**Kick-off: 100 W servo motor, 40 mm flange**

Builders of small pick-and-place and dispensing machines need a compact axis motor that bolts to their existing mounts and runs from our existing 100 V drive. It is an AC servo motor with a built-in optical encoder. Plan for 30,000 a year.

**Performance:** 100 W at 3000 rpm, 0.318 N m continuous and 0.955 N m peak, with 5000 rpm at most. The drive runs on 100 V single-phase mains and gives 2.4 A continuous and 7.2 A peak a phase (rms).

**Mount:** 40 mm square pad, 30 mm pilot (h7, 2.5 mm high), and two M4 cap screws with 7 mm heads on a 46 mm circle, fitted from the motor's side. Plain 8 mm h6 shaft, 25 mm long.

**Shaft load:** 78 N radial, 20 mm from the mounting face, together with 54 N thrust either way. Bearing life of 15,000 hours at 3000 rpm.

**Room:** at most 105 mm behind the mounting face. Motors stand side by side at 45 mm pitch. One flat side is free for the leads, and rigid parts there may reach 35 mm from the axis. A wall stands behind the motor, so both leads must leave toward the mounting end. Mass at most 0.6 kg.

**Drive interface:** 8192 counts a turn plus commutation position, over one serial pair at 5 V. The harness is fixed: a 7 mm four-core power lead and a 6 mm shielded encoder lead. A tug on either must not reach its connections.

**Environment:** 40 °C air, bolted to a 250 x 250 x 6 mm aluminium plate, IP55 except at the shaft. The axes are horizontal, so the shaft may turn freely without power.

We have machining, grinding, winding, presswork, moulding and electronics assembly in house, and regular suppliers of castings, forgings, extrusions, sintered parts, fabrications, springs and coatings.

The designer's answer:

**What has to fit inside 40 mm**

Output is 0.318 N m × 314 rad/s = 100 W. The peak is three times the rated torque at three times the current, so the iron must stay nearly linear up to 7.2 A. The mount fixes the front. The 45 mm pitch lets the body fill the flange, so I make it 39 mm across.

The M4 heads shape the section. Their inner edges lie 23 − 3.5 = 19.5 mm from the axis, so the two corners behind them are fully round at 19.3 mm. The other two corners stay square, and there two M3 tie screws run the length of the frame, 21 mm from the axis.

For the housing I weigh a deep cast cup against a tube between two end castings. A cup as long as the 51.2 mm frame, with 1.5° of draft, loses 1.3 mm a side. The wall outside a 37 mm core is only 1.0 mm on the flats. So the frame is a sawn 6063 extrusion of constant section, bored right through. The flange and rear bracket are A380 die castings with turned spigots, with 0.02 mm play on diameter. At this volume the dies are justified, and only fits, faces and holes need cutting.

**Torque from a 19 mm bore**

I choose twelve teeth and eight poles: short end turns, and one coil to a tooth. Two neodymium rings, 18.5 mm outside and 2 mm thick, give 36 mm of magnet. The gap to the 19.1 mm bore is 0.3 mm, and a glass band of 0.08 mm leaves 0.22 mm free. Cogging repeats every 360/24 = 15°, so the second ring's poles are turned by 7.5°.

I estimate 0.12 mWb a tooth with warm magnets. Four coils of 35 turns make 140 turns a phase, or 16.8 mWb linked. Torque is 1.5 × 4 pole pairs × 0.0168 × √2 × current: 0.34 N m at 2.4 A and 1.03 N m at 7.2 A. Saturation should bring the peak down to about 0.98. Iron and bearings take about 0.014. Such margins show neither rating: a field calculation with the skew must settle the flux before release, and core and magnets must grow if it's short.

At 5000 rpm the same linkage induces 0.0168 × 2094 × √3 = 61 V peak between lines, against about 141 V from rectified 100 V mains.

How do 35 turns of 0.425 mm wire get on to each tooth? A one-piece core needs a slot mouth for a winding needle, roughly 2 mm out of a tooth pitch of π × 19.1 / 12 = 5.0 mm, and the needle's path costs copper too. I divide the core instead. A star of teeth is joined at the bore by 0.35 mm bridges, which saturate. Wound bobbins slide on from outside, and a ring yoke closes over them. Both stacks are 103 sheets of 0.35 mm M270-35A, 36.05 mm high. The price is two blanks a layer, and a joint at every tooth tip with 0.05 mm a flank.

The copper loses 3 × 2.4² × 1.48 Ω = 25.6 W cold, and about 36 W at 125 °C, which is where I expect the winding to settle. That calls for PPS-GF40 bobbins, class F wire, and epoxy potting to carry heat to the frame. The 24 coil ends go to pins and into a ring-shaped connection board. It joins four coils in series for each phase and makes the star point, so there are no loose splices.

**Shaft load and the encoder's gap**

The bearing centres are 58.3 mm apart, and the radial load acts 24 mm ahead of the front one. The front therefore carries 78 × 82.3 / 58.3 = 110 N and the rear 32 N. A 608 in front, near 3.3 kN, sees about 125 N with 30 N of preload and lasts some 100,000 hours.

One bearing must take the thrust. If it were the front one, the difference in growth between steel and aluminium over some 70 mm, at 60 K, would move the code disc by 70 × 11e-6 × 60 = 0.05 mm. I clamp the rear outer ring instead, about 10 mm from the disc, and let the front ring float on a 30 N wave washer. The rear bearing then sees 54 + 30 = 84 N of thrust, an equivalent load of about 148 N. A 626, rated near 2.3 kN, gives (2300/148)³ million turns, or 21,000 hours at 3000 rpm. A 6 x 15 x 5 bearing near 1.7 kN stops at about 8,400.

The shaft is C45, ground on the journals and output end. Its weakest loaded section is the 7.6 mm relief by the front shoulder: 1.79 N m of bending gives 41 MPa there. The peak torque adds 11 MPa of shear. Trebled for the notch, they combine to about 136 MPa, and C45 bears about 250 in reversed bending.

**Reading 8192 counts**

The disc's track lies at 11 mm radius. With 2048 lines the pitch is 0.034 mm, and in 850 nm light the shadow fades out at p²/2λ = 0.67 mm. My gap is 0.5 mm, which leaves too little for tolerances. With 1024 lines that distance is 2.7 mm, so I use those and a receiver that doubles them: 2048 cycles, 8192 edges.

One milled flat on the shaft's rear stub serves as datum for both the magnetising fixture and the disc hub's set screw. What offset remains is measured against the induced voltage and stored on the encoder board. A PPS frame, centred on the bracket's 14 mm pilot and clocked by a dowel, places that board.

**Two leads out of one side**

The wall behind means both leads leave forward, so the encoder outlet sits behind the power outlet. Its cable leans out by 36° to rise over the hood in front. Each jacket carries a crimped copper hexagon. Ribs in the outlet hold it against pull and twist, and a rib or the cover's window takes a push. Each outlet sits on an NBR grommet that is seat and cable bush in one, squeezed by 0.35 mm and bonded with elastic sealant.

The power cores pass a notch in the frame's rear end. The phases go to the connection board, and the earth core goes to a ring terminal on bare metal of the bracket. The encoder cores make a 55 mm loop to a latching plug, so the cover can lie beside the motor while it is mated.

The cover and outlets are PBT-GF30. The cover stands on the bracket through two screw columns, which set the gasket from 1.0 to 0.8 mm. Sealant on the spigots, sealing rings under the tie screws and bonded seals under the cover screws close the rest.

**Building it, and opening it again**

Stack, wind, close the yoke, solder the board, bond into the frame and pot. The banded, magnetised and balanced rotor goes in from the rear between centres, with its rear bearing and retainer. The bracket follows, and the retainer's screws are driven from behind. Then come front bearing, washer, flange and tie screws, the power outlet, the encoder, and last the cover with its outlet. The encoder can be reached by undoing the cover's two screws and drawing it off with its lead. The potted stator can't be repaired.

**Check against the brief**

- Continuous and peak torque: to be tested. The estimates, after losses, are about 3% and 1% over.
- 3000 and 5000 rpm: to be tested. The induced voltage leaves room for both.
- Mount and shaft: met, 29.99 and 7.995 mm. The heads clear the frame by 0.2 mm, or 0.05 mm with a screw hard over in its 4.3 mm hole, so the paint must be masked there. The gasket and cover stand in their line further back, so the screws must go in from the side.
- 78 N and 54 N: met, 136 of 250 MPa in the shaft, and 84 N of thrust on a 626 with a static rating near 900 N.
- 15,000 hours: met for fatigue, about 21,000 at the rear bearing. The grease isn't chosen yet, and its life at the bearings' temperature must be worked out.
- Length: met, 94.5 of 105 mm.
- 45 mm pitch: met, 40 mm at the flange.
- Lead side: met, 31.0 of 35 mm. The flexible encoder lead bows out further and needs free space.
- Leads toward the mounting end: met.
- Mass: met, 0.5 of 0.6 kg.
- Drive interface: 8192 counts met by the line count, and the disc has commutation tracks. The receiver, memory and serial driver aren't in the model yet; once they are, the link is to be tested. The receiver's pins and doubling setting must be checked before boards are ordered.
- Tug on the leads: to be tested.
- 40 °C air: to be tested. About 125 °C in the winding is warm, and no thermistor guards it, so the drive's overload limit must be set from the measured rise.
- IP55: to be tested.
- Free shaft without power: met, there is no brake.
- Magnet rings: the shaft outgrows them when hot. I estimate 36 MPa of tension at 100 °C even with the glue set at 80 °C, and that needs a thermal cycling test. Each 10 K more adds 18 MPa, and the material breaks near 80, so the rotor's peak temperature must be worked out first.

design.py (build123d, millimetres) builds the pieces and their assembly, and ends with product, the parts list, where each made piece names the folder of its shop programs. Its other words: bodies: what moves as one, the first standing still; joins: how the copies of a body hold; joints: a tree, each at 0 in the pose drawn; flexible: thin and springy; cables: drawn only; order: each copy with the way it comes from, and how far; show: about six seconds of the product at work; stands: false if it is held, hung or bolted down; mounted: what a wall, door or bench holds; in_place: wound, tied or threaded where it sits; carries: the load of its use; yearly: how many are made in a year; spec: the ratings, loads, sizes and flows of such a product; drives: what moves each axis; tools: tool points with their payload. Part 1 of 2:

FILE: design.py
"""AC servo motor, 100 W, 100 V, 3000 rpm, on a 40 mm flange, with an optical encoder.

The pieces are drawn with z along the shaft toward the rear, and +x toward the cable side.
Sizes that end in _Z are measured from the mounting face, unless their comment names another face.
"""
import functools
import math

from build123d import *


# Mounting face: the 40 mm servo flange, pilot 30 h7, two M4 screws on a 46 circle
FLANGE, FLANGE_T, FLANGE_EDGE = 40, 5, 0.4
FLANGE_PARTING_Z = 2.8
PILOT_D, PILOT_H = 29.99, 2.5
MOUNT_PCD, MOUNT_D, MOUNT_ANGLES = 46, 4.3, (135, 315)
SHAFT_D, SHAFT_OUT = 7.995, 25  # 8 h6

# Body
BODY, CORNER_R = 39, 4
HEAD_ROOM = 0.2  # between the round corners and the heads of the M4 mounting screws
FRAME_Z, BRACKET_Z, COVER_Z, LENGTH = 9.5, 60.7, 61.5, 94.5
SEAM, SKIM = 0.2, 0.1  # the frame is skimmed from the seam to where the core begins, to meet the flange's neck
LEAD_IN = 0.3
CAST_DRAFT, CORE_DRAFT, MOULD_DRAFT, CAST_R = 1.5, 3, 0.6, 0.6

# Shaft and bearings
FRONT_BEARING, FRONT_BEARING_Z = (8, 22, 7, 12.5), 0.5  # 608: bore, outside, width, inner ring
REAR_BEARING, REAR_BEARING_Z = (6, 19, 6, 10.2), 59.3  # 626
JOURNAL_FIT, SEAT_FIT = 0.004, 0.01  # k5 and H7
WAVE_OD, WAVE_ID, WAVE_T, WAVE_H, WAVE_PRESS = 21.6, 17.8, 0.3, 1.2, 0.2
FRONT_NECK_D, REAR_NECK_D, COLLAR_D, COLLAR_T = 10.5, 8, 15.5, 1.5
STUB_D, STUB_Z, SHAFT_END_Z = 4.99, 65.1, 76
FLAT_W, FLAT_Y = 3, 2  # the stub's flat, and its height over the axis: the datum of both the poles and the code disc
RELIEF_W, RELIEF_DEEP = 0.9, 0.2
CENTRE_HOLE_D = 2

# Magnetic circuit: 12 teeth, 8 poles
TEETH = 12
CORE_D, CORE_Z, STATOR_BORE = 37, 14, 19.1
SHEET, SHEETS = 0.35, 103
CORE_L = SHEET * SHEETS  # stacked to this height, +0 -0.35: strip and varnish change the count of sheets, not the length
BOND, MAGNET_BOND = 0.04, 0.1  # on the diameter
TOOTH_W, TOOTH_ROOT, TOOTH_TIP, BRIDGE = 2.6, 10.3, 16.8, 0.35
YOKE_FLAT, TIP_PLAY, FLANK_PLAY, KEY_R, PUNCH_R = 16.4, 0.02, 0.05, 0.5, 0.2
MAGNET_D, MAGNET_BORE, MAGNET_L, BAND_T = 18.5, 14.5, 18, 0.08
SKEW = 7.5  # half a period of the cogging; the magnetising fixture sets it

# Winding: 35 turns of 0.425 wire on each tooth, in layers of 9, 8, 9, 6 and 3
BOBBIN_WALL, BOBBIN_PLAY, BOBBIN_END_PLAY, BOBBIN_L, BOBBIN_R = 0.8, 0.15, 0.2, 42.4, 1.8
COIL_GAP, COIL_BUILD, WIRE_D, TAPE_T, TAPE_L = 0.1, 2.1, 0.425, 0.05, 38.6
SLEEVE_T = 0.13  # moulded walls along the tooth's flanks would crowd out the wire, so a paper sleeve stands there
NOSE_TIP = (0.15, 1.2)  # height and width at the point of the nose that leads the yoke on
BLOCK_X, BLOCK_W, START_GROOVE_W, STAND_OFF, STAND_OFF_W = 17.6, 5.2, 0.6, 0.9, 1
PINS = ((16.6, 1.6), (16.6, -1.6))  # finish and start, in the bobbin's own frame
PIN_D, PIN_L, PIN_DEEP, PIN_PRESS = 0.6, 4.5, 2.2, 0.005  # the pin's knurl cuts its own way in, and is left out
TOOTH_ANGLES = [(k - 0.5) * 360 / TEETH for k in range(TEETH)]  # the lead notch lies between the first two
COIL_Z = CORE_Z + CORE_L / 2
LINK_BOARD_D, LINK_BOARD_BORE, LINK_BOARD_T, LINK_HOLE_D = 36.4, 20.4, 1, 0.9
LINK_BOARD_Z = COIL_Z + BOBBIN_L / 2 + STAND_OFF
PHASE_PCD, PHASE_ANGLES, PHASE_HOLE_D, CORE_WIRE = 28.4, (-30, 0, 30), 1.2, 1.3  # U, V, W
POTTING_Z, POTTING_STEP_Z, POTTING_STEP_D, POTTING_END_Z = 10.2, 11.3, 33.6, 56
NEST_R, NEST_W, NEST_Z, NEST_PLAY = (13.2, 16.5), 9.6, 58.9, 0.2

# Frame and brackets, inside
FRONT_REGISTER_D, SPIGOT_H, SPIGOT_BORE, SPIGOT_PLAY = 36.4, 1.5, 34, 0.02
TIE_PCD, TIE_ANGLES, TIE_HOLE_D, TIE_SEAT_Z, TIE_TAP_DEEP = 42, (45, 225), 3.4, 63.5, 7.4
TIE_SEAL = (3, 5.5, 1)  # bore, outside, thickness
NOTCH_W, NOTCH_Z = 9, 56.2
SHAFT_HOLE_D = 8.5
FRONT_POCKET, FRONT_WEB, FRONT_RIB = (13.2, 16.7), 2.5, 1.8
REAR_SPIGOT_H, INNER_FACE_Z, PLATFORM_Z, PLINTH, DRUM_D = 2.6, 59.5, 67.5, 35.7, 35.1
REAR_POCKET_R, REAR_POCKET_W, REAR_WEB = 13.4, 4.6, 2.2
REAR_POCKET_ARCS, REAR_POCKET_ROUNDS = ((40, 66), (208, 248)), ((0, REAR_POCKET_W), (113, 4), (159, REAR_POCKET_W), (292, 4))  # from and to; angle and diameter
LIP_Z = REAR_BEARING_Z + REAR_BEARING[2]
LIP_D, ENCODER_PILOT_D, ENCODER_PILOT_H = 12, 14, 1
LUG_FOOT, LUG_TOP, LUG_H, LUG_X = 20, 17, 5.8, 12.4
RETAINER_D, RETAINER_BORE, RETAINER_T, RETAINER_PCD, RETAINER_EAR_R = 21.6, 15, 1.5, 23.5, 3.5
RETAINER_ANGLES, RETAINER_Z = (90, 270), REAR_BEARING_Z - RETAINER_T
EARTH_R, EARTH_ANGLE, TAG_ANGLE = 14, 185, 293
TAG_RING, TAG_HOLE, TAG_T, TAG_BARREL_D, TAG_BARREL = 5, 2.7, 0.5, 2.3, (4.2, 8.7)  # the barrel's ends, from the screw
TAG_CORE_Z = -1.2  # from the bracket's inner face
M2_CLEAR = 2.4
PITCH = {2: 0.4, 2.5: 0.45, 3: 0.5}  # every blind thread is tapped 3.5 pitches or more past its screw's tip

# Encoder: a phased array under the board reads the disc's coded face directly, and needs no mask
BOARD_D, BOARD_T, BOARD_Z, BOARD_EAR_R, COLUMN_NOTCH_R, RING_NOTCH_X = 34.6, 1.2, 78, 2.9, 3.5, 15.6
TRACK_R, RECEIVER_H, DISC_GAP = 11, 0.9, 0.5  # iC-PT26xxH, for discs of 26; it doubles the disc's 1024 lines, which gives 8192 counts a turn
DISC_D, DISC_BORE, DISC_T = 26, 8.1, 1  # the bore's play is the room to centre its tracks
DISC_Z = BOARD_Z - RECEIVER_H - DISC_GAP - DISC_T
HUB_Z = LIP_Z
HUB_BORE, HUB_D, HUB_FLANGE_D, HUB_FLANGE_T, HUB_SPIGOT_D = 5, 10, 13, 1.2, 8
SET_SCREW_Z, SET_SCREW_L = 71.5, 3
CARRIER_D, CARRIER_WALL, CARRIER_PCD, CARRIER_ANGLES, CARRIER_PLAY = 34, 1.5, 26.4, (135, 315), 0.05
CARRIER_ARCS = ((25, 42), (105, 222), (285, 335))  # open for the set screw's key, the cover's columns and the lead
DOWEL_AT, DOWEL_D, DOWEL_H, HEAD_HOLE_D = (0, 15.3), 2, 1.2, 4.6
POST_PCD, POST_ANGLES, POST_D, TAPPING_PILOT_D, POST_HOLE_DEEP = 32, (25, 205), 4.6, 1.8, 6.5
PEG_PCD, PEG_ANGLES, PEG_D, PEG_H, PEG_POST_D, PEG_SLOT = 30, (155, 335), 1.5, 1.6, 2.8, 0.4
TOWER = (5.8, 6.6)
LAMP_D, LAMP_H, LAMP_LEAD_D, LAMP_LEAD_R, LAMP_LEAD_PITCH, LAMP_HOLE_D = 4, 5, 0.45, 15, 2, 0.75
SOCKET, SOCKET_AT, SOCKET_PINS, SOCKET_PITCH = (4.25, 9.5, 4.05), (5.5, -7.5), 5, 1.25  # JST GH, top entry
PLUG_X, PLUG_W, PLUG_FOOT, PLUG_TOP = (-0.7, 1.6), 7.5, 1.6, 7.3
LATCH_X, LATCH_T, LATCH_W, LATCH_BARB, LATCH_CATCH = -1.6, 0.4, 3, 0.35, 3

# Cover and gasket
COVER, COVER_WALL, COVER_EDGE_R = 39.2, 1.6, 1.6
COVER_L = LENGTH - COVER_Z
COVER_PCD, COVER_ANGLES = 35, (60, 240)
RECESS_D, RECESS_DEEP, RECESS_FLARE, RECESS_BLEND = 6.5, 2.2, 32, 0.6
COVER_BOSS_D, COLUMN_D, COVER_HOLE_D = 4.7, 5.6, 2.8
COVER_SEAL, SEAL_SEAT_DEEP = (3.1, 6.4, 1), 1.5  # bonded seal M2.5 under each head: bore, outside, thickness
SEAL_SEAT_Z = LENGTH - RECESS_DEEP - SEAL_SEAT_DEEP
GASKET_T, GASKET_PROUD = 1, 0.4

# Outlets
OUTLET_L, OUTLET_W, OUTLET_WALL, OUTLET_DRAFT, OUTLET_EDGE = 20, 15.6, 1.3, 1.5, 0.4
OUTLET_SCREW_Z, OUTLET_SCREW_Y = 17.5, (-5.2, 5.2)  # from the outlet's front
OUTLET_RECESS_Z, OUTLET_RIB_W = 14.2, 5.6
FOOT_W, FOOT_H, FOOT_SEAT_W = 4, 2.6, 4.2
SEAT_MARGIN, SEAT_RAMP, SQUEEZE, WINDOW_END_Z = 0.4, 1.2, 0.35, 13.2
CRIMP_L, CRIMP_PROUD, CRIMP_CORNER, CRIMP_BITE, CRIMP_PLAY = 3.5, 0.8, 1.2, 0.3, 0.05  # flats and corners stand so far beyond the jacket
BUSH_BITE = 0.2
POWER = dict(z=46, base=20.8, high=10.2, bevel=2.8, slope_z=14.4, tail=5.6, floor=4.7, cable=7, cable_x=4.5, lean=0,
             bush=3, crimp=4, jacket=8.5, ribs=((3, 4.9), (6.6, 8.5)), opening=NOTCH_Z - 46)
SIGNAL = dict(z=72.5, base=20.7, high=9.2, bevel=0.7, slope_z=11.2, tail=4.2, floor=2.4, cable=6, cable_x=4.6, lean=36,
              bush=3.2, crimp=5.5, jacket=9, ribs=((3.2, 6), (7.8, 9.1)), opening=3.2)
RING_WINDOW_Z, CORES_WINDOW_W = 1.9, 5  # in the cover; from the outlet's front
OUTLET_BOSS_X, OUTLET_BOSS_W, OUTLET_PILOT_DEEP = 8.6, 4.6, 8.5

ON_BASE = (Align.CENTER, Align.CENTER, Align.MIN)


def polar(radius, angle):
    return radius * math.cos(math.radians(angle)), radius * math.sin(math.radians(angle))


def on_circle(pcd, angles):
    return [polar(pcd / 2, angle) for angle in angles]


def rise(run, angle):
    return run * math.tan(math.radians(angle))


def level(z):
    return Plane.XY.offset(z)


def drawn(points, plane=Plane.XZ):
    """A closed outline; on the XZ plane its points are (radius, z)."""
    with BuildSketch(plane) as sketch:
        with BuildLine():
            Polyline(*points, close=True)
        make_face()
    return sketch.sketch


def body_outline(across, z=0, ease=0):
    """The body's section: square at the tie screws, and fully round, less ease, behind the mounting holes."""
    half = across / 2
    with BuildSketch(level(z)) as sketch:
        with BuildLine():
            for side in (half, -half):
                FilletPolyline((side, 0), (side, side), (0, side), radius=CORNER_R + half - BODY / 2)
                ThreePointArc((0, side), polar(side - math.copysign(ease, side), MOUNT_ANGLES[0]), (-side, 0))
        make_face()
    return sketch.sketch


def frame_outline(z=0):
    return body_outline(BODY, z, HEAD_ROOM)


def blind_hole(d, deep):
    """A tapped hole from z = 0 downward, with the tap drill's run-out and point."""
    core, end = (d - PITCH[d]) / 2, -deep - 1.6 * PITCH[d]
    with BuildPart() as hole:
        revolve(drawn([(0, 0), (d / 2, 0), (d / 2, -deep), (core, -deep), (core, end), (0, end - rise(core, 20))]), Axis.Z)
    return hole.part


def foot_outline(width, x, z):
    """An outlet's foot, or its seat, round both screws."""
    with BuildSketch(Plane.YZ.offset(x)) as sketch:
        with Locations((0, z)):
            SlotCenterToCenter(OUTLET_SCREW_Y[1] - OUTLET_SCREW_Y[0], width)
    return sketch.sketch


def facing(point, way):
    """A place on a face that looks that way."""
    return Location(Plane(point, z_dir=way))


# ---------------------------------------------------------------- housing

def front_pockets():
    """The ribbed ring that is cored out between bearing hub and neck."""
    with BuildPart() as pockets:
        with BuildSketch(level(FRAME_Z)) as sketch:
            Circle(FRONT_POCKET[1])
            Circle(FRONT_POCKET[0], mode=Mode.SUBTRACT)
            for angle in (0, 90):
                Rectangle(FLANGE, FRONT_RIB, rotation=angle, mode=Mode.SUBTRACT)
            fillet(sketch.vertices(), 1.2)
        extrude(amount=FRONT_WEB - FRAME_Z, taper=CORE_DRAFT)
        fillet(pockets.edges().group_by(Axis.Z)[0], CAST_R)
    return pockets.part


def make_front_flange():
    spigot, seat = (FRONT_REGISTER_D - SPIGOT_PLAY) / 2, (FRONT_BEARING[1] + SEAT_FIT) / 2
    top, floor = FRAME_Z + SPIGOT_H, FRONT_BEARING_Z - WAVE_H
    with BuildPart() as flange:
        with BuildSketch(level(FLANGE_PARTING_Z)) as plate:
            RectangleRounded(FLANGE, FLANGE, CORNER_R)
        extrude(amount=FLANGE_T - FLANGE_PARTING_Z, taper=CAST_DRAFT)
        extrude(plate.sketch, amount=-FLANGE_PARTING_Z, taper=CAST_DRAFT)
        fillet(flange.edges().group_by(Axis.Z)[-1], FLANGE_EDGE)
        chamfer(flange.edges().group_by(Axis.Z)[0], FLANGE_EDGE)
        extrude(frame_outline(FLANGE_T), amount=FRAME_Z - FLANGE_T, taper=CAST_DRAFT)
        revolve(drawn([(0, 0), (PILOT_D / 2, 0), (PILOT_D / 2, LEAD_IN - PILOT_H), (PILOT_D / 2 - LEAD_IN, -PILOT_H), (0, -PILOT_H)]), Axis.Z)
        revolve(drawn([(SPIGOT_BORE / 2, FRAME_Z), (spigot, FRAME_Z), (spigot, top - LEAD_IN), (spigot - LEAD_IN, top),
                       (SPIGOT_BORE / 2 + rise(SPIGOT_H, CORE_DRAFT), top)]), Axis.Z)
        add(front_pockets(), mode=Mode.SUBTRACT)
        revolve(drawn([(0, -PILOT_H), (SHAFT_HOLE_D / 2, -PILOT_H), (SHAFT_HOLE_D / 2, floor), (seat, floor),
                       (seat, FRAME_Z - 0.5), (seat + 0.5, FRAME_Z), (0, FRAME_Z)]), Axis.Z, mode=Mode.SUBTRACT)
        with Locations(*on_circle(MOUNT_PCD, MOUNT_ANGLES)):
            Cylinder(MOUNT_D / 2, FLANGE_T, align=ON_BASE, mode=Mode.SUBTRACT)
        with Locations(*[(x, y, FRAME_Z) for x, y in on_circle(TIE_PCD, TIE_ANGLES)]):
            add(blind_hole(3, TIE_TAP_DEEP), mode=Mode.SUBTRACT)
    return flange.part


def make_stator_frame():
    """z = 0 is its front end. The step in the bore stops the stator."""
    length, step, front, rear = BRACKET_Z - FRAME_Z, CORE_Z - FRAME_Z, FRONT_REGISTER_D / 2, CORE_D / 2
    with BuildPart() as frame:
        extrude(body_outline(BODY - 2 * SKIM, 0, HEAD_ROOM), amount=step)
        extrude(frame_outline(step), amount=length - step)
        chamfer(frame.edges().group_by(Axis.Z)[0], SEAM)
        revolve(drawn([(0, 0), (front + LEAD_IN, 0), (front, LEAD_IN), (front, step), (rear, step),
                       (rear, length - LEAD_IN), (rear + LEAD_IN, length), (0, length)]), Axis.Z, mode=Mode.SUBTRACT)
        with Locations(*on_circle(TIE_PCD, TIE_ANGLES)):
            Cylinder(TIE_HOLE_D / 2, length, align=ON_BASE, mode=Mode.SUBTRACT)
        with Locations((BODY / 2, 0, length)):
            Box(NOTCH_W, NOTCH_W, 2 * (BRACKET_Z - NOTCH_Z), mode=Mode.SUBTRACT)
    return frame.part


def lug_shape(gap, z):
    """The wedge on the cable side, which stands on the gasket face at z and takes the power outlet's screws; grown by gap."""
    slope = (LUG_FOOT - LUG_TOP) / 2 / LUG_H
    foot = LUG_FOOT / 2 + gap * math.hypot(1, slope)
    top = foot - slope * (LUG_H + gap)
    with BuildPart() as lug:
        extrude(drawn([(-foot, z), (foot, z), (top, z + LUG_H + gap), (-top, z + LUG_H + gap)], Plane.YZ.offset(LUG_X)), amount=BODY / 2, dir=(1, 0, 0))
    return lug.part


def rear_pockets(stock=0):
    """What is cored out round the rear bearing; ribs stay for the screws."""
    with BuildPart() as pockets:
        with BuildSketch(level(INNER_FACE_Z - BRACKET_Z - stock)):
            for start, end in REAR_POCKET_ARCS:
                SlotArc(Edge.make_circle(REAR_POCKET_R, start_angle=start, end_angle=end), REAR_POCKET_W + 2 * rise(stock, CORE_DRAFT))
            for angle, d in REAR_POCKET_ROUNDS:
                with Locations(polar(REAR_POCKET_R, angle)):
                    Circle(d / 2 + rise(stock, CORE_DRAFT))
        extrude(amount=PLATFORM_Z - REAR_WEB - INNER_FACE_Z + stock, taper=CORE_DRAFT)
        fillet(pockets.edges().group_by(Axis.Z)[-1], CAST_R)
    return pockets.part


def lead_gap():
    """Where the leads pass the spigot; the spigot's root stays, and backs the power grommet's tongue."""
    with BuildPart() as gap:
        with Locations((BODY / 2, 0, POWER["z"] + WINDOW_END_Z - BRACKET_Z)):
            Box(NOTCH_W, NOTCH_W, REAR_SPIGOT_H, align=(Align.CENTER, Align.CENTER, Align.MAX))
    return gap.part


def bracket_body():
    """Behind the joint face: the lug, a plinth that centres the cover, and the drum with the cover's bosses."""
    top, plinth = PLATFORM_Z - BRACKET_Z, TIE_SEAT_Z - BRACKET_Z
    with BuildPart() as body:
        extrude(frame_outline(), amount=top, taper=CAST_DRAFT)
        add(lug_shape(0, 0), mode=Mode.INTERSECT)
        extrude(body_outline(PLINTH), amount=plinth, taper=CAST_DRAFT)
        with BuildSketch(level(plinth)):
            Circle(DRUM_D / 2)
        extrude(amount=top - plinth, taper=CAST_DRAFT)
        with BuildSketch(level(plinth)):
            with Locations(*on_circle(COVER_PCD, COVER_ANGLES)):
                Circle(COVER_BOSS_D / 2)
        extrude(amount=top - plinth, taper=CAST_DRAFT)
    return body.part


def make_rear_bracket():
    """A plug in the frame's bore, with ears for the tie screws; z = 0 is the face that meets the frame."""
    top, hub, plinth = PLATFORM_Z - BRACKET_Z, INNER_FACE_Z - BRACKET_Z, TIE_SEAT_Z - BRACKET_Z
    spigot, seat, pilot = (CORE_D - SPIGOT_PLAY) / 2, (REAR_BEARING[1] + SEAT_FIT) / 2, ENCODER_PILOT_D / 2
    lip, end = LIP_Z - BRACKET_Z, top + ENCODER_PILOT_H
    with BuildPart() as bracket:
        add(bracket_body())
        revolve(drawn([(0, top), (pilot, top), (pilot, end - LEAD_IN), (pilot - LEAD_IN, end), (0, end)]), Axis.Z)
        revolve(drawn([(0, 0), (spigot, 0), (spigot, LEAD_IN - REAR_SPIGOT_H), (spigot - LEAD_IN, -REAR_SPIGOT_H), (0, -REAR_SPIGOT_H)]), Axis.Z)
        revolve(drawn([(0, -REAR_SPIGOT_H), (SPIGOT_BORE / 2, -REAR_SPIGOT_H), (SPIGOT_BORE / 2, hub), (seat + LEAD_IN, hub), (seat, hub + LEAD_IN),
                       (seat, lip), (LIP_D / 2, lip), (LIP_D / 2, end), (0, end)]), Axis.Z, mode=Mode.SUBTRACT)
        add(lead_gap(), mode=Mode.SUBTRACT)
        add(rear_pockets(), mode=Mode.SUBTRACT)
        with Locations(*on_circle(TIE_PCD, TIE_ANGLES)):
            Cylinder(TIE_HOLE_D / 2, plinth, align=ON_BASE, mode=Mode.SUBTRACT)
        with Locations(*on_circle(RETAINER_PCD, RETAINER_ANGLES)):
            Hole(M2_CLEAR / 2)
        with Locations((*DOWEL_AT, top)):
            Hole(DOWEL_D / 2, DOWEL_H + LEAD_IN)
        for d, deep, way, points in BRACKET_TAPS.values():
            with Locations(*[facing(point, way) for point in points]):
                add(blind_hole(d, deep), mode=Mode.SUBTRACT)
        x, _, z = BRACKET_TAPS["outlet"][3][0]
        extrude(foot_outline(FOOT_SEAT_W, x, z), amount=FOOT_H, mode=Mode.SUBTRACT)
    return bracket.part


BRACKET_TAPS = {  # thread, depth, the way that its face looks, places
    "earth": (2.5, 6.2, (0, 0, -1), [(*polar(EARTH_R, EARTH_ANGLE), INNER_FACE_Z - BRACKET_Z)]),
    "encoder": (2, 6, (0, 0, 1), [(x, y, PLATFORM_Z - BRACKET_Z) for x, y in on_circle(CARRIER_PCD, CARRIER_ANGLES)]),
    "cover": (2.5, 5.7, (0, 0, 1), [(x, y, PLATFORM_Z - BRACKET_Z) for x, y in on_circle(COVER_PCD, COVER_ANGLES)]),
    "outlet": (2, 6.2, (1, 0, 0), [(POWER["base"] - FOOT_H, y, POWER["z"] + OUTLET_SCREW_Z - BRACKET_Z) for y in OUTLET_SCREW_Y]),
}


def retainer_outline():
    with BuildSketch() as sketch:
        Circle(RETAINER_D / 2)
        SlotCenterToCenter(RETAINER_PCD, 2 * RETAINER_EAR_R, rotation=RETAINER_ANGLES[0])
        fillet([v for v in sketch.vertices() if abs(math.hypot(v.X, v.Y) - RETAINER_D / 2) < 0.01 and abs(v.Y) > 1], 1)
    return sketch.sketch


def make_bearing_retainer():
    """It bears on the outer ring, which stands 0.2 proud of the bracket, so that any width of bearing is clamped."""
    with BuildPart() as retainer:
        extrude(retainer_outline(), amount=RETAINER_T)
        Hole(RETAINER_BORE / 2)
        with Locations(*on_circle(RETAINER_PCD, RETAINER_ANGLES)):
            Hole(1)  # M2
    return retainer.part


# ---------------------------------------------------------------- stator

def tooth_outline():
    """Twelve teeth, joined at the bore by bridges thin enough to saturate."""
    shoe = 2 * rise(TOOTH_ROOT, 180 / TEETH) - 1.2
    with BuildSketch() as sketch:
        Circle(STATOR_BORE / 2 + BRIDGE)
        with PolarLocations(0, TEETH):
            Rectangle(TOOTH_TIP, TOOTH_W, align=(Align.MIN, Align.CENTER))
            Rectangle(TOOTH_ROOT, shoe, align=(Align.MIN, Align.CENTER))
        fillet([v for v in sketch.vertices() if math.hypot(v.X, v.Y) > TOOTH_TIP], PUNCH_R)
    return sketch.sketch


def make_tooth_lamination():
    with BuildPart() as lamination:
        extrude(tooth_outline(), amount=SHEET)
        Hole(STATOR_BORE / 2)
    return lamination.part


def yoke_window():
    """A flat for each bobbin, and a notch that keys its tooth."""
    with BuildSketch() as sketch:
        RegularPolygon(YOKE_FLAT, TEETH, major_radius=False, rotation=180 / TEETH)
        with PolarLocations(0, TEETH):
            Rectangle(TOOTH_TIP + TIP_PLAY, TOOTH_W + 2 * FLANK_PLAY, align=(Align.MIN, Align.CENTER))
    return sketch.sketch


def yoke_outline():
    """The two grooves clock the sheets in the stacking nest, and the stator in the jig that bonds it into the frame."""
    with BuildSketch() as sketch:
        Circle((CORE_D - BOND) / 2)
        with PolarLocations(CORE_D / 2 + 0.2, 2):
            Circle(KEY_R, mode=Mode.SUBTRACT)
    return sketch.sketch


def make_yoke_lamination():
    with BuildPart() as lamination:
        extrude(yoke_outline(), amount=SHEET)
        extrude(yoke_window(), amount=SHEET, mode=Mode.SUBTRACT)
    return lamination.part


COIL_FROM, COIL_TO = TOOTH_ROOT + BOBBIN_WALL, YOKE_FLAT - BOBBIN_PLAY - BOBBIN_WALL
BOBBIN_BACK = COIL_TO + BOBBIN_WALL
SLEEVE = (TOOTH_W + BOBBIN_PLAY, CORE_L + BOBBIN_END_PLAY)
WINDOW = tuple(size + 2 * SLEEVE_T for size in SLEEVE)
BARREL = (WINDOW[0], WINDOW[1] + 2 * BOBBIN_WALL)
TAPE_SIDES = (Rot(0, 0, 0), Rot(180, 0, 0))


def slot_room(x):
    """The width that one tooth's winding may take at that radius."""
    return 2 * (rise(x, 180 / TEETH) - COIL_GAP)


def start_groove():
    """It takes the start of the wire down to the barrel, clear of the layers."""
    with BuildPart() as groove:
        with Locations((COIL_TO, 0, BARREL[1] / 2)):
            Box(BOBBIN_WALL, START_GROOVE_W, (BOBBIN_L - BARREL[1]) / 2, align=(Align.MIN, Align.CENTER, Align.MIN))
    return groove.part


def pin_holes():
    with BuildPart() as holes:
        with Locations(*[(x, y, BOBBIN_L / 2 - PIN_DEEP) for x, y in PINS]):
            Cylinder((PIN_D - PIN_PRESS) / 2, PIN_DEEP, align=ON_BASE)
    return holes.part


@functools.cache
def bobbin_body():
    """Flanges that follow the slot, joined by the barrel's round ends; in front a nose that leads the yoke's notch on to the tooth; behind a block for the pins, with a foot for the board."""
    end = BOBBIN_L / 2
    with BuildPart() as body:
        for x in (TOOTH_ROOT, COIL_TO):
            with BuildSketch(Plane.YZ.offset(x)):
                RectangleRounded(slot_room(x + 2 * BOBBIN_WALL), BOBBIN_L, BOBBIN_R)
            extrude(amount=BOBBIN_WALL)
        slot = [(x, side * slot_room(x) / 2) for x, side in ((STATOR_BORE / 2, -1), (BLOCK_X, -1), (BLOCK_X, 1), (STATOR_BORE / 2, 1))]
        extrude(drawn(slot, Plane.XY), amount=BOBBIN_L, both=True, mode=Mode.INTERSECT)
        with BuildSketch(Plane.YZ.offset(COIL_FROM)):
            RectangleRounded(*BARREL, BOBBIN_WALL)
        extrude(amount=COIL_TO - COIL_FROM)
        for z, (high, wide) in ((-WINDOW[1] / 2, (TOOTH_TIP - BOBBIN_BACK - FLANK_PLAY, TOOTH_W)), (-end, NOSE_TIP)):
            with BuildSketch(level(z)):
                with Locations((BOBBIN_BACK, 0)):
                    Rectangle(high, wide, align=(Align.MIN, Align.CENTER))
        loft(ruled=True)
        with Locations((COIL_TO, 0, end)):
            Box(BLOCK_X - COIL_TO, BLOCK_W, end - WINDOW[1] / 2, align=(Align.MIN, Align.CENTER, Align.MAX))
        with Locations((BLOCK_X, 0, end)):
            Box(STAND_OFF_W, STAND_OFF_W, STAND_OFF, align=(Align.MAX, Align.CENTER, Align.MIN))
        add(start_groove(), mode=Mode.SUBTRACT)
    return body.part


def bobbin_window():
    """It widens toward the tooth's root, which leads the sleeve in."""
    with BuildPart() as window:
        with BuildSketch(Plane.YZ.offset(BOBBIN_BACK)):
            Rectangle(*WINDOW)
        extrude(amount=TOOTH_ROOT - BOBBIN_BACK, taper=-0.5)
    return window.part


def make_bobbin():
    """It stands at its radius on +x; z = 0 is the middle of the core."""
    with BuildPart() as bobbin:
        add(bobbin_body())
        add(bobbin_window(), mode=Mode.SUBTRACT)
        add(pin_holes(), mode=Mode.SUBTRACT)
    return bobbin.part


def make_tooth_sleeve():
    """One closed turn of paper through both flanges, lapped at one end. Its coat and the potting cement it to them, so that no surface leads from wire to iron."""
    with BuildPart() as sleeve:
        with BuildSketch(Plane.YZ.offset(TOOTH_ROOT)):
            Rectangle(*WINDOW)
            Rectangle(*SLEEVE, mode=Mode.SUBTRACT)
        extrude(amount=BOBBIN_BACK - TOOTH_ROOT)
    return sleeve.part


def make_terminal_pin():
    with BuildPart() as pin:
        Cylinder(PIN_D / 2, PIN_L, align=ON_BASE)
        chamfer(pin.edges().filter_by(GeomType.CIRCLE), PIN_D / 4)
    return pin.part


@functools.cache
def coil_body():
    """The finish leaves the top layer, and the start rises in its groove; each takes two turns round its pin."""
    room, top = (slot_room(COIL_TO) - BARREL[0]) / 2, BOBBIN_L / 2
    run = top + 0.75 * WIRE_D
    with BuildPart() as body:
        for build, taper, mode in ((room, 180 / TEETH, Mode.ADD), (COIL_BUILD, 0, Mode.INTERSECT)):
            with BuildSketch(Plane.YZ.offset(COIL_TO)):
                RectangleRounded(BARREL[0] + 2 * build, BARREL[1] + 2 * build, BOBBIN_WALL + build)
            extrude(amount=COIL_FROM - COIL_TO, taper=taper, mode=mode)
        for (x, y), foot in zip(PINS, ((COIL_TO - WIRE_D, PINS[0][1] / 2), (COIL_TO + 0.35 * WIRE_D, 0))):
            with BuildLine() as end:
                FilletPolyline((*foot, BARREL[1] / 2 + WIRE_D), (*foot, run), (x - PIN_D / 2, 0.75 * y, run), radius=WIRE_D)
            with BuildSketch(Plane((*foot, BARREL[1] / 2 + WIRE_D))):
                Circle(WIRE_D / 2)
            sweep(path=end.line)
            with Locations((x, y, top)):
                Cylinder(PIN_D / 2 + WIRE_D, 2 * WIRE_D, align=ON_BASE)
    return body.part


def make_coil():
    """The turns are drawn as one body"""
    with BuildPart() as coil:
        add(coil_body())
        add(bobbin_body(), mode=Mode.SUBTRACT)
        with Locations(*[(x, y, BOBBIN_L / 2) for x, y in PINS]):
            Cylinder(PIN_D / 2, STAND_OFF, align=ON_BASE, mode=Mode.SUBTRACT)
    return coil.part


def make_slot_tape():
    """It covers one side of a coil against the next phase, and laps on to the flange's back: 2 of creepage to the yoke."""
    root, edge, lap = slot_room(TOOTH_ROOT) / 2, slot_room(BOBBIN_BACK) / 2, BLOCK_W / 2 + COIL_GAP
    back = BOBBIN_BACK + TAPE_T
    with BuildPart() as tape:
        extrude(drawn([(TOOTH_ROOT, root), (BOBBIN_BACK, edge), (BOBBIN_BACK, lap), (back, lap),
                       (back, slot_room(back) / 2 + TAPE_T), (TOOTH_ROOT, root + TAPE_T)], Plane.XY), amount=TAPE_L / 2, both=True)
    return tape.part


def pin_place(tooth, which):
    """Where the pin of a coil's finish (0) or start (1) meets the connection board."""
    place = Vector(*PINS[which]).rotate(Axis.Z, TOOTH_ANGLES[tooth])
    return place.X, place.Y


PIN_PLACES = [pin_place(tooth, which) for tooth in range(TEETH) for which in (0, 1)]
PIN_Z = COIL_Z + BOBBIN_L / 2 - PIN_DEEP


def make_connection_board():
    with BuildPart() as board:
        Cylinder(LINK_BOARD_D / 2, LINK_BOARD_T, align=ON_BASE)
        Hole(LINK_BOARD_BORE / 2)
        with Locations(*PIN_PLACES):
            Hole(LINK_HOLE_D / 2)
        with Locations(*on_circle(PHASE_PCD, PHASE_ANGLES)):
            Hole(PHASE_HOLE_D / 2)
    return board.part


def retainer_nests():
    """Two flared nests on the resin's rear face, which keep the retainer's ears in line until its screws catch."""
    with BuildPart() as nests:
        with BuildSketch(level(POTTING_END_Z - COIL_Z)):
            Circle(NEST_R[1])
            Circle(NEST_R[0], mode=Mode.SUBTRACT)
            Rectangle(BODY, NEST_W, rotation=RETAINER_ANGLES[0], mode=Mode.INTERSECT)
        extrude(amount=NEST_Z - POTTING_END_Z)
        with BuildSketch(level(RETAINER_Z - NEST_PLAY - COIL_Z)):
            SlotCenterToCenter(RETAINER_PCD, 2 * RETAINER_EAR_R + NEST_PLAY, rotation=RETAINER_ANGLES[0])
        extrude(amount=RETAINER_T, taper=-15, mode=Mode.SUBTRACT)
    return nests.part


def make_stator_potting():
    """z = 0 is the middle of the core. Cast under vacuum, the resin fills every gap, and buries the board, the pins and the ends of the phase cores.
    It is drawn round both winding heads and in the slots' mouths"""
    bore, half, board = STATOR_BORE / 2, CORE_L / 2, LINK_BOARD_Z - COIL_Z
    front, step, end = POTTING_Z - COIL_Z, POTTING_STEP_Z - COIL_Z, POTTING_END_Z - COIL_Z
    with BuildPart() as potting:
        revolve(drawn([(bore, front), (POTTING_STEP_D / 2, front), (POTTING_STEP_D / 2, step), (FRONT_REGISTER_D / 2, step),
                       (FRONT_REGISTER_D / 2, -half), (bore, -half)]), Axis.Z)
        revolve(drawn([(bore, half), (CORE_D / 2, half), (CORE_D / 2, end), (bore, end)]), Axis.Z)
        with PolarLocations(bore + BRIDGE, TEETH):
            Box(BRIDGE, 1, CORE_L, align=(Align.MIN, Align.CENTER, Align.CENTER))
        add(retainer_nests())
        with Locations((0, 0, board)):
            add(make_ring(LINK_BOARD_BORE, LINK_BOARD_D, LINK_BOARD_T), mode=Mode.SUBTRACT)
        with Locations(*[(x, y, board) for x, y in PIN_PLACES]):
            Cylinder(PIN_D / 2, PIN_Z + PIN_L - LINK_BOARD_Z, align=ON_BASE, mode=Mode.SUBTRACT)
        with Locations(*[(x, y, board) for x, y in on_circle(PHASE_PCD, PHASE_ANGLES)]):
            Cylinder(CORE_WIRE / 2, end - board, align=ON_BASE, mode=Mode.SUBTRACT)
        with PolarLocations(0, TEETH, TOOTH_ANGLES[0]):
            add(bobbin_body(), mode=Mode.SUBTRACT)
            add(coil_body(), mode=Mode.SUBTRACT)
            with Locations(*TAPE_SIDES):
                add(make_slot_tape(), mode=Mode.SUBTRACT)
    return potting.part


# ---------------------------------------------------------------- rotor

def shaft_profile():
    """(diameter, z) from the output end to the encoder's stub, with a relief at each ground shoulder."""
    front, rear = FRONT_BEARING[0] + JOURNAL_FIT, REAR_BEARING[0] + JOURNAL_FIT
    shoulder, core, core_end = FRONT_BEARING_Z + FRONT_BEARING[2], MAGNET_BORE - MAGNET_BOND, CORE_Z + 2 * MAGNET_L
    return [(SHAFT_D - 1, -SHAFT_OUT), (SHAFT_D, 0.5 - SHAFT_OUT), (SHAFT_D, 0), (front, 0), (front, shoulder - RELIEF_W),
            (front - 2 * RELIEF_DEEP, shoulder - RELIEF_W), (front - 2 * RELIEF_DEEP, shoulder), (FRONT_NECK_D, shoulder),
            (FRONT_NECK_D, CORE_Z - COLLAR_T), (COLLAR_D, CORE_Z - COLLAR_T), (COLLAR_D, CORE_Z), (core, CORE_Z),
            (core, core_end - 0.5), (core - 1, core_end), (REAR_NECK_D, core_end), (REAR_NECK_D, REAR_BEARING_Z),
            (rear - 2 * RELIEF_DEEP, REAR_BEARING_Z), (rear - 2 * RELIEF_DEEP, REAR_BEARING_Z + RELIEF_W), (rear, REAR_BEARING_Z + RELIEF_W),
            (rear, STUB_Z - 0.5), (STUB_D, STUB_Z),
            (STUB_D, SHAFT_END_Z - LEAD_IN), (STUB_D - 2 * LEAD_IN, SHAFT_END_Z)]


def make_shaft():
    centre = rise(CENTRE_HOLE_D / 2, 60)
    with BuildPart() as shaft:
        revolve(drawn([(0, centre - SHAFT_OUT), (CENTRE_HOLE_D / 2, -SHAFT_OUT), *[(d / 2, z) for d, z in shaft_profile()],
                       (CENTRE_HOLE_D / 2, SHAFT_END_Z), (0, SHAFT_END_Z - centre)]), Axis.Z)
        with Locations((0, FLAT_Y, SET_SCREW_Z)):
            Box(STUB_D, STUB_D, FLAT_W, align=(Align.CENTER, Align.MIN, Align.CENTER), mode=Mode.SUBTRACT)
    return shaft.part


def make_magnet_ring():
    with BuildPart() as ring:
        Cylinder(MAGNET_D / 2, MAGNET_L, align=ON_BASE)
        Hole(MAGNET_BORE / 2)
        chamfer(ring.edges().filter_by(GeomType.CIRCLE), LEAD_IN)
    return ring.part


def make_rotor_band():
    """One layer of glass tape over both rings, which keeps any chip out of the air gap."""
    return make_ring(MAGNET_D, MAGNET_D + 2 * BAND_T, 2 * (MAGNET_L - LEAD_IN))


def ball_track(bore, outside):
    """Radius of the pitch circle, and of a ball."""
    return (bore + outside) / 4, 0.14 * (outside - bore)


def make_inner_ring(bore, outside, width, ring):
    pitch, ball = ball_track(bore, outside)
    with BuildPart() as inner:
        Cylinder(ring / 2, width, align=ON_BASE)
        Hole(bore / 2)
        with Locations((0, 0, width / 2)):
            Torus(pitch, ball + 0.02, mode=Mode.SUBTRACT)
    return inner.part


def make_outer_ring(bore, outside, width, ring):
    """With its seals, and its balls and cage as one ring"""
    pitch, ball = ball_track(bore, outside)
    with BuildPart() as outer:
        Cylinder(outside / 2, width, align=ON_BASE)
        chamfer(outer.edges().filter_by(GeomType.CIRCLE), LEAD_IN)
        Hole(ring / 2 + 0.2)
        with Locations((0, 0, 0), (0, 0, width)):
            Cylinder(pitch + 0.6 * ball, 0.4, mode=Mode.SUBTRACT)
        with Locations((0, 0, width / 2)):
            Torus(pitch, ball)
    return outer.part


def make_wave_washer():
    """Three waves, drawn a little into the bearing. Free, it is 2.06 high, and gives 30 N when fitted."""
    wave = (WAVE_H + WAVE_PRESS - WAVE_T) / 2
    rims = [Edge.make_spline([(*polar(d / 2, a), wave + wave * math.cos(math.radians(3 * a))) for a in range(0, 360, 10)], periodic=True) for d in (WAVE_ID, WAVE_OD)]
    with BuildPart() as washer:
        extrude(Face.make_surface_from_curves(*rims), amount=WAVE_T, dir=(0, 0, 1))
    return washer.part


# ---------------------------------------------------------------- encoder

def hub_profile():
    """(diameter, z) from the end that stands on the bearing's inner ring, to the disc's spigot."""
    seat = DISC_Z - HUB_Z
    return [(HUB_D - 2 * LEAD_IN, 0), (HUB_D, LEAD_IN), (HUB_D, seat - HUB_FLANGE_T),
            (HUB_FLANGE_D, seat - HUB_FLANGE_T), (HUB_FLANGE_D, seat), (HUB_SPIGOT_D, seat),
            (HUB_SPIGOT_D, seat + DISC_T), (HUB_SPIGOT_D - 2 * LEAD_IN, seat + DISC_T + LEAD_IN)]


def make_disc_hub():
    outside = [(d / 2, z) for d, z in hub_profile()]
    with BuildPart() as hub:
        revolve(drawn([(HUB_BORE / 2, LEAD_IN), (HUB_BORE / 2 + LEAD_IN, 0), *outside, (HUB_BORE / 2, outside[-1][1])]), Axis.Z)
        with Locations(facing((0, 0, SET_SCREW_Z - HUB_Z), (0, 1, 0))):
            Cylinder(1, HUB_D, align=ON_BASE, mode=Mode.SUBTRACT)  # M2
    return hub.part


def make_ring(bore, outside, length):
    with BuildPart() as ring:
        Cylinder(outside / 2, length, align=ON_BASE)
        Hole(bore / 2)
    return ring.part


def make_code_disc():
    return make_ring(DISC_BORE, DISC_D, DISC_T)


def make_encoder_lamp():
    """A can with a lens. Its leads are formed round the disc's rim to the board; they are drawn from its side"""
    x, foot, top = TRACK_R - LAMP_LEAD_R, 0.4, BOARD_Z + BOARD_T + 0.6 - PLATFORM_Z - CARRIER_WALL
    with BuildPart() as lamp:
        Cylinder(LAMP_D / 2, LAMP_H, align=ON_BASE)
        fillet(lamp.edges().sort_by(Axis.Z)[-1], 1.5)
        for y in (-LAMP_LEAD_PITCH / 2, LAMP_LEAD_PITCH / 2):
            with BuildLine() as lead:
                FilletPolyline((0, y, foot), (x, y, foot), (x, y, top), radius=0.8)
            with BuildSketch(Plane((0, y, foot), z_dir=(-1, 0, 0))):
                Circle(LAMP_LEAD_D / 2)
            sweep(path=lead.line)
    return lamp.part


def drafted_pin(d, high):
    """A post or peg on z = 0, which narrows upward."""
    with BuildPart() as pin:
        Cone(d / 2, d / 2 - rise(high, MOULD_DRAFT), high, align=ON_BASE)
    return pin.part


def make_encoder_frame():
    """Its floor shields the optics from the motor's heat; z = 0 lies on the rear bracket.
    The bracket's pilot centres it, its dowel clocks it, and its two pegs place the board with the receiver."""
    high, wall_h = BOARD_Z - PLATFORM_Z, BOARD_Z - PLATFORM_Z - CARRIER_WALL
    with BuildPart() as frame:
        with BuildSketch():
            Circle(CARRIER_D / 2 + 0.2)
            with Locations(*on_circle(POST_PCD, POST_ANGLES)):
                Circle(POST_D / 2 + 0.2)
            with Locations(*on_circle(COVER_PCD, COVER_ANGLES)):
                Circle(COLUMN_NOTCH_R, mode=Mode.SUBTRACT)
        extrude(amount=CARRIER_WALL, taper=MOULD_DRAFT)
        inner, outer, lean = CARRIER_D / 2 - CARRIER_WALL, CARRIER_D / 2, rise(wall_h, MOULD_DRAFT)
        for start, end in CARRIER_ARCS:
            wall = [(inner, CARRIER_WALL), (outer, CARRIER_WALL), (outer - lean, high), (inner + lean, high)]
            revolve(drawn(wall, Plane.XZ.rotated((0, 0, start))), Axis.Z, end - start)
            with Locations(*[(*polar((inner + outer) / 2, angle), CARRIER_WALL) for angle in (start, end)]):
                add(drafted_pin(CARRIER_WALL + 0.2, wall_h))
        with Locations(*[(x, y, CARRIER_WALL) for x, y in on_circle(POST_PCD, POST_ANGLES)]):
            add(drafted_pin(POST_D, wall_h))
        with Locations(*[(x, y, CARRIER_WALL) for x, y in on_circle(PEG_PCD, PEG_ANGLES)]):
            add(drafted_pin(PEG_POST_D, wall_h))
            with Locations((0, 0, wall_h)):
                Cylinder((PEG_D - CARRIER_PLAY) / 2, PEG_H, align=ON_BASE)
        with Locations((*DOWEL_AT, -DOWEL_H)):
            Cylinder((DOWEL_D - CARRIER_PLAY) / 2, DOWEL_H, align=ON_BASE)
        ends = frame.edges().group_by(Axis.Z)
        chamfer(ends[0] + ends[-1], LEAD_IN)
        with BuildSketch(level(CARRIER_WALL)):
            with Locations((-TRACK_R, 0)):
                RectangleRounded(*TOWER, 0.8)
        extrude(amount=LAMP_H, taper=MOULD_DRAFT)
        with BuildSketch(level(CARRIER_WALL)):
            with Locations((-TRACK_R, 0)):
                Circle(LAMP_D / 2 + 0.06)
                Rectangle(TOWER[0] / 2 + 0.3, LAMP_LEAD_PITCH + 0.8, align=(Align.MAX, Align.CENTER))
        extrude(amount=LAMP_H, taper=-MOULD_DRAFT, mode=Mode.SUBTRACT)
        with Locations(*[(x, y, high - POST_HOLE_DEEP) for x, y in on_circle(POST_PCD, POST_ANGLES)]):
            Cone(TAPPING_PILOT_D / 2 - 0.04, TAPPING_PILOT_D / 2 + 0.03, POST_HOLE_DEEP, align=ON_BASE, mode=Mode.SUBTRACT)
        bore = (ENCODER_PILOT_D + CARRIER_PLAY) / 2
        revolve(drawn([(0, 0), (bore + LEAD_IN, 0), (bore, LEAD_IN), (bore, CARRIER_WALL), (0, CARRIER_WALL)]), Axis.Z, mode=Mode.SUBTRACT)
        with BuildSketch():
            with Locations(*on_circle(CARRIER_PCD, CARRIER_ANGLES)):
                Circle(M2_CLEAR / 2)
            with Locations(*on_circle(RETAINER_PCD, RETAINER_ANGLES)):
                Circle(HEAD_HOLE_D / 2)
        extrude(amount=CARRIER_WALL, taper=MOULD_DRAFT, mode=Mode.SUBTRACT)
    return frame.part


def board_outline():
    """With ears for its screws; notched for the cover's columns and for the lead's crimp ring."""
    with BuildSketch() as sketch:
        Circle(BOARD_D / 2)
        with Locations(*on_circle(POST_PCD, POST_ANGLES)):
            Circle(BOARD_EAR_R)
        with Locations(*on_circle(COVER_PCD, COVER_ANGLES)):
            Circle(COLUMN_NOTCH_R, mode=Mode.SUBTRACT)
        with Locations((RING_NOTCH_X, 0)):
            RectangleRounded(NOTCH_W, NOTCH_W - 1, 1, align=(Align.MIN, Align.CENTER), mode=Mode.SUBTRACT)
    return sketch.sketch


def board_holes():
    """For the screws and the pegs: a round hole for the peg by the receiver, and a slot for the far one."""
    near, far = on_circle(PEG_PCD, PEG_ANGLES)
    with BuildSketch() as sketch:
        with Locations(*on_circle(POST_PCD, POST_ANGLES)):
            Circle(M2_CLEAR / 2)
        with Locations(near):
            Circle(PEG_D / 2)
        with Locations(far):
            SlotCenterToCenter(PEG_SLOT, PEG_D, rotation=PEG_ANGLES[1])
    return sketch.sketch


def make_encoder_board():
    with BuildPart() as board:
        extrude(board_outline(), amount=BOARD_T)
        extrude(board_holes(), amount=BOARD_T, mode=Mode.SUBTRACT)
        with Locations((-LAMP_LEAD_R, 0)), GridLocations(0, LAMP_LEAD_PITCH, 1, 2):
            Hole(LAMP_HOLE_D / 2)
    return board.part

def make_board_socket():
    """The latch's channel keys the plug, and its barb catches in the window."""
    play, on_foot = 0.04, (Align.MIN, Align.CENTER, Align.MIN)
    with BuildPart() as socket:
        Box(*SOCKET, align=ON_BASE)
        with Locations((PLUG_X[0] - play, 0, PLUG_FOOT)):
            Box(PLUG_X[1] - PLUG_X[0] + 2 * play, PLUG_W + 2 * play, SOCKET[2], align=on_foot, mode=Mode.SUBTRACT)
        with Locations((LATCH_X - play, 0, PLUG_FOOT)):
            Box(-LATCH_X, LATCH_W + 0.2, SOCKET[2], align=on_foot, mode=Mode.SUBTRACT)
        with Locations((-SOCKET[0] / 2, 0, PLUG_FOOT)):
            Box(SOCKET[0] / 2, LATCH_W + 0.2, LATCH_CATCH - PLUG_FOOT + play, align=on_foot, mode=Mode.SUBTRACT)
    return socket.part


def make_board_plug():
    inside, root, tip = LATCH_X + LATCH_T, PLUG_TOP - 0.6, PLUG_FOOT + 0.4
    with BuildPart() as plug:
        with Locations((PLUG_X[0], 0, PLUG_FOOT)):
            Box(PLUG_X[1] - PLUG_X[0], PLUG_W, PLUG_TOP - PLUG_FOOT, align=(Align.MIN, Align.CENTER, Align.MIN))
        extrude(drawn([(PLUG_X[0], PLUG_TOP), (LATCH_X, PLUG_TOP), (LATCH_X, LATCH_CATCH), (LATCH_X - LATCH_BARB, LATCH_CATCH),
                       (LATCH_X, tip), (inside, tip), (inside, root), (PLUG_X[0], root)]), amount=LATCH_W / 2, both=True)
    return plug.part


# ---------------------------------------------------------------- cover

def screw_recesses(wall, reach):
    """The flared recesses for the cover's screws, open to the sides; grown by wall."""
    with BuildPart() as recesses:
        with BuildSketch(level(COVER_L - RECESS_DEEP - wall)):
            for x, y in on_circle(COVER_PCD, COVER_ANGLES):
                with Locations((x, y + math.copysign(reach / 2, y))):
                    SlotCenterToCenter(reach, RECESS_D + wall, rotation=90)
        extrude(amount=RECESS_DEEP + wall, taper=-RECESS_FLARE)
    return recesses.part


@functools.cache
def cover_skin():
    with BuildPart() as skin:
        extrude(body_outline(COVER), amount=COVER_L, taper=MOULD_DRAFT)
        fillet(skin.edges().group_by(Axis.Z)[-1], COVER_EDGE_R)
        add(screw_recesses(0, 8), mode=Mode.SUBTRACT)
        rim = [edge for edge in skin.edges(Select.NEW) if max(abs(edge.center().Y) - COVER_PCD / 2, edge.center().Z - COVER_L + RECESS_DEEP / 2) > 0]
        fillet(rim, RECESS_BLEND)
        with Locations(*[(x, y, SEAL_SEAT_Z - COVER_Z) for x, y in on_circle(COVER_PCD, COVER_ANGLES)]):
            Cylinder(RECESS_D / 2, SEAL_SEAT_DEEP, align=ON_BASE, mode=Mode.SUBTRACT)
    return skin.part


@functools.cache
def cover_room():
    """The inside, with the screws' columns, which seat on the bracket and so set the gasket's squeeze"""
    deep, foot, seat = COVER_L - COVER_WALL, PLATFORM_Z - COVER_Z, SEAL_SEAT_Z - COVER_Z
    screws = on_circle(COVER_PCD, COVER_ANGLES)
    with BuildPart() as room:
        extrude(body_outline(COVER - 2 * COVER_WALL), amount=deep, taper=MOULD_DRAFT)
        fillet(room.edges().group_by(Axis.Z)[-1], 0.6)
        add(screw_recesses(COVER_WALL, 8), mode=Mode.SUBTRACT)
        with BuildSketch(level(foot)):
            for x, y in screws:
                with Locations((x, y + math.copysign(2, y))):
                    SlotCenterToCenter(4, COLUMN_D, rotation=90)
        extrude(amount=deep - foot, taper=-MOULD_DRAFT, mode=Mode.SUBTRACT)
        with BuildSketch(level(seat - COVER_WALL)):
            with Locations(*screws):
                Circle(RECESS_D / 2 + 1)
        extrude(amount=deep - seat + COVER_WALL, taper=-MOULD_DRAFT, mode=Mode.SUBTRACT)
        boss = SIGNAL["z"] + OUTLET_SCREW_Z - COVER_Z - FOOT_SEAT_W / 2 - 1.2
        with BuildSketch(level(boss)):
            with Locations(*[(OUTLET_BOSS_X, y) for y in OUTLET_SCREW_Y]):
                RectangleRounded(COVER / 2 - OUTLET_BOSS_X, OUTLET_BOSS_W, 1, align=(Align.MIN, Align.CENTER))
            with Locations((SIGNAL["base"] - FOOT_H - COVER_WALL, 0)):
                Rectangle(3, 2 * OUTLET_SCREW_Y[1], align=(Align.MIN, Align.CENTER))
        extrude(amount=deep - boss, taper=-MOULD_DRAFT, mode=Mode.SUBTRACT)
        with BuildSketch(level(seat)):
            with Locations(*screws):
                Circle(COVER_HOLE_D / 2)
        extrude(amount=foot - seat, taper=-MOULD_DRAFT)
    return room.part


def cover_notch():
    return lug_shape(COVER_Z - BRACKET_Z, BRACKET_Z - COVER_Z)


def lead_window():
    """In the outlet's frame. Its wide part keys the crimp ring's flats; the slanted step to the cores' slot takes a push on the lead."""
    with BuildPart() as window:
        with Locations((0, 0, RING_WINDOW_Z)):
            Box(8, SIGNAL["cable"] + 2 * (CRIMP_PROUD + CRIMP_PLAY), WINDOW_END_Z, align=ON_BASE)
        split(bisect_by=cable_plane(SIGNAL).offset(SIGNAL["crimp"] + CRIMP_L + CRIMP_PLAY), keep=Keep.BOTTOM)
        with BuildSketch(Plane.YZ):
            with Locations((0, SIGNAL["bush"])):
                RectangleRounded(CORES_WINDOW_W, WINDOW_END_Z - SIGNAL["bush"], 1, align=(Align.CENTER, Align.MIN))
        extrude(amount=-4)
    return window.part


def make_encoder_cover():
    """z = 0 is its mouth."""
    outlet = SIGNAL["z"] - COVER_Z
    with BuildPart() as cover:
        add(cover_skin())
        add(cover_room(), mode=Mode.SUBTRACT)
        add(cover_notch(), mode=Mode.SUBTRACT)
        with Locations((SIGNAL["base"], 0, outlet)):
            add(lead_window(), mode=Mode.SUBTRACT)
        floor = SIGNAL["base"] - FOOT_H
        extrude(foot_outline(FOOT_SEAT_W, floor, outlet + OUTLET_SCREW_Z), amount=FOOT_H, taper=-MOULD_DRAFT, mode=Mode.SUBTRACT)
        with BuildSketch(Plane.YZ.offset(floor)):
            with Locations(*[(y, outlet + OUTLET_SCREW_Z) for y in OUTLET_SCREW_Y]):
                Circle(TAPPING_PILOT_D / 2 + 0.03)
        extrude(amount=-OUTLET_PILOT_DEEP, taper=MOULD_DRAFT, mode=Mode.SUBTRACT)
    return cover.part


def make_cover_gasket():
    """Drawn free; the cover squeezes it by a fifth. It loops over the bracket's lug."""
    with BuildPart() as gasket:
        extrude(body_outline(BODY + 2 * GASKET_PROUD), amount=LUG_H + GASKET_T)
        extrude(body_outline(COVER - 2 * COVER_WALL), amount=LUG_H + GASKET_T, mode=Mode.SUBTRACT)
        with BuildPart(mode=Mode.INTERSECT):
            Box(2 * BODY, 2 * BODY, GASKET_T, align=ON_BASE)
            add(lug_shape(GASKET_T, 0))
            add(lug_shape(0, 0), mode=Mode.SUBTRACT)
    return gasket.part


# ---------------------------------------------------------------- outlets: x = 0 is the base, z = 0 the front

def outlet_block(size, inset):
    """The hood with bevelled shoulders and a sloping tail, less inset all round."""
    high, half = size["high"] - inset, OUTLET_W / 2 - inset
    slope = math.degrees(math.atan2(size["high"] - size["tail"], OUTLET_L - size["slope_z"]))
    knee = size["slope_z"] - rise(inset, slope / 2)
    bevel = size["bevel"] + rise(high, OUTLET_DRAFT) - 0.5 * inset
    with BuildPart() as block:
        with BuildSketch(Plane.YZ):
            with Locations((0, OUTLET_L / 2)):
                Rectangle(2 * half, OUTLET_L - 2 * inset)
        extrude(amount=high, taper=OUTLET_DRAFT)
        extrude(drawn([(high, knee), (high, OUTLET_L), (high - rise(OUTLET_L - knee, slope), OUTLET_L)]), amount=half, both=True, mode=Mode.SUBTRACT)
        for side in (-1, 1):
            extrude(drawn([(high, side * (half - bevel)), (high, side * half), (high - bevel, side * half)], Plane.XY), amount=OUTLET_L, dir=(0, 0, 1), mode=Mode.SUBTRACT)
    return block.part


def outlet_skin(size):
    """The hood, with both rear corners cut down for the screws' heads."""
    with BuildPart() as skin:
        add(outlet_block(size, 0))
        fillet([edge for edge in skin.edges() if edge.center().X > 0.1], OUTLET_EDGE)
        with BuildSketch(Plane.YZ.offset(size["floor"])):
            with Locations((0, OUTLET_RECESS_Z + 6)), GridLocations(OUTLET_RIB_W + 12, 0, 2, 1):
                RectangleRounded(12, 12, 1.5)
        extrude(amount=11, taper=-OUTLET_DRAFT, mode=Mode.SUBTRACT)
    return skin.part


def tail_core():
    with BuildSketch(Plane.YZ) as sketch:
        with Locations((0, WINDOW_END_Z + OUTLET_WALL)):
            RectangleRounded(OUTLET_RIB_W - 2 * OUTLET_WALL, 3.8, 0.6, align=(Align.CENTER, Align.MIN))
    return sketch.sketch


def crimp_outline(size, play=0):
    """A hexagon with rounded corners and its flats to the sides."""
    with BuildSketch() as sketch:
        RegularPolygon(size["cable"] / 2 + CRIMP_PROUD + play, 6, major_radius=False, rotation=30)
        Circle(size["cable"] / 2 + CRIMP_CORNER + play, mode=Mode.INTERSECT)
    return sketch.sketch


def saddle(size, outline, start, length):
    """The room along the cable for that outline, open toward the base."""
    half, deep = outline.bounding_box().max.X, size["high"]
    foot = half + rise(deep, OUTLET_DRAFT / 2)
    with BuildPart() as room:
        with BuildSketch(cable_plane(size).offset(start)):
            add(outline)
            Polygon((-half, 0), (half, 0), (foot, deep), (-foot, deep), align=None)
        extrude(amount=length)
    return room.part


def crimp_pocket(size):
    """For a leaning cable it runs out through the rear rib, so that the hood goes on straight; there the cover's window stops the ring."""
    length = size["ribs"][-1][1] - size["ribs"][0][0] if size["lean"] else CRIMP_L + 2 * CRIMP_PLAY
    return saddle(size, crimp_outline(size, CRIMP_PLAY), size["crimp"] - CRIMP_PLAY, length)


def outlet_ribs(size):
    """Two ribs astride the cable. Their steps stop the crimp ring along the cable, and their cheeks hold its flats."""
    with BuildSketch() as jacket:
        Circle(size["cable"] / 2 + CRIMP_PLAY)
    with BuildPart() as ribs:
        with BuildSketch(Plane.YZ):
            for start, end in size["ribs"]:
                with Locations((0, start)):
                    Rectangle(OUTLET_W, end - start, align=(Align.CENTER, Align.MIN))
        extrude(amount=size["high"], taper=-MOULD_DRAFT)
        add(saddle(size, jacket.sketch, -OUTLET_L, 2 * OUTLET_L), mode=Mode.SUBTRACT)
    return ribs.part


def outlet_room(size):
    """The inside, with the ribs, and a cross wall that seals it off from the screws; the cable's mouth; the core under the tail; the screw holes."""
    radius = size["cable"] / 2
    arch = size["cable_x"] + radius / math.cos(math.radians(size["lean"])) - radius
    with BuildPart() as room:
        add(outlet_block(size, OUTLET_WALL))
        with BuildPart(mode=Mode.SUBTRACT):
            with BuildSketch(Plane.YZ):
                with Locations((0, WINDOW_END_Z)):
                    Rectangle(OUTLET_W, OUTLET_L, align=(Align.CENTER, Align.MIN))
            extrude(amount=size["high"], taper=-MOULD_DRAFT)
            extrude(tail_core(), amount=size["high"], taper=MOULD_DRAFT, mode=Mode.SUBTRACT)
        add(outlet_ribs(size), mode=Mode.SUBTRACT)
        with BuildPart():
            add(crimp_pocket(size))
            split(bisect_by=Plane.YZ)
        extrude(tail_core(), amount=-FOOT_H, taper=-MOULD_DRAFT)
        with BuildSketch():
            with Locations((arch, 0)):
                Circle(radius + 0.1)
            Polygon((0, -radius - 0.25), (arch, -radius - 0.1), (arch, radius + 0.1), (0, radius + 0.25), align=None)
        extrude(amount=OUTLET_WALL + 0.4)
        with BuildSketch(Plane.YZ.offset(size["floor"])):
            with Locations(*[(y, OUTLET_SCREW_Z) for y in OUTLET_SCREW_Y]):
                Circle(M2_CLEAR / 2 - 0.05)
        extrude(amount=-size["floor"] - FOOT_H, taper=-MOULD_DRAFT)
    return room.part


def outlet(size):
    """Its foot locates it and takes the screws' force. Rim, ribs and cross wall are bonded to the squeezed grommet, which holds the front down."""
    with BuildPart() as hood:
        add(outlet_skin(size))
        extrude(foot_outline(FOOT_W, 0, OUTLET_SCREW_Z), amount=-FOOT_H, taper=MOULD_DRAFT)
        add(outlet_room(size), mode=Mode.SUBTRACT)
    return hood.part


def make_power_outlet():
    return outlet(POWER)


def make_encoder_outlet():
    return outlet(SIGNAL)
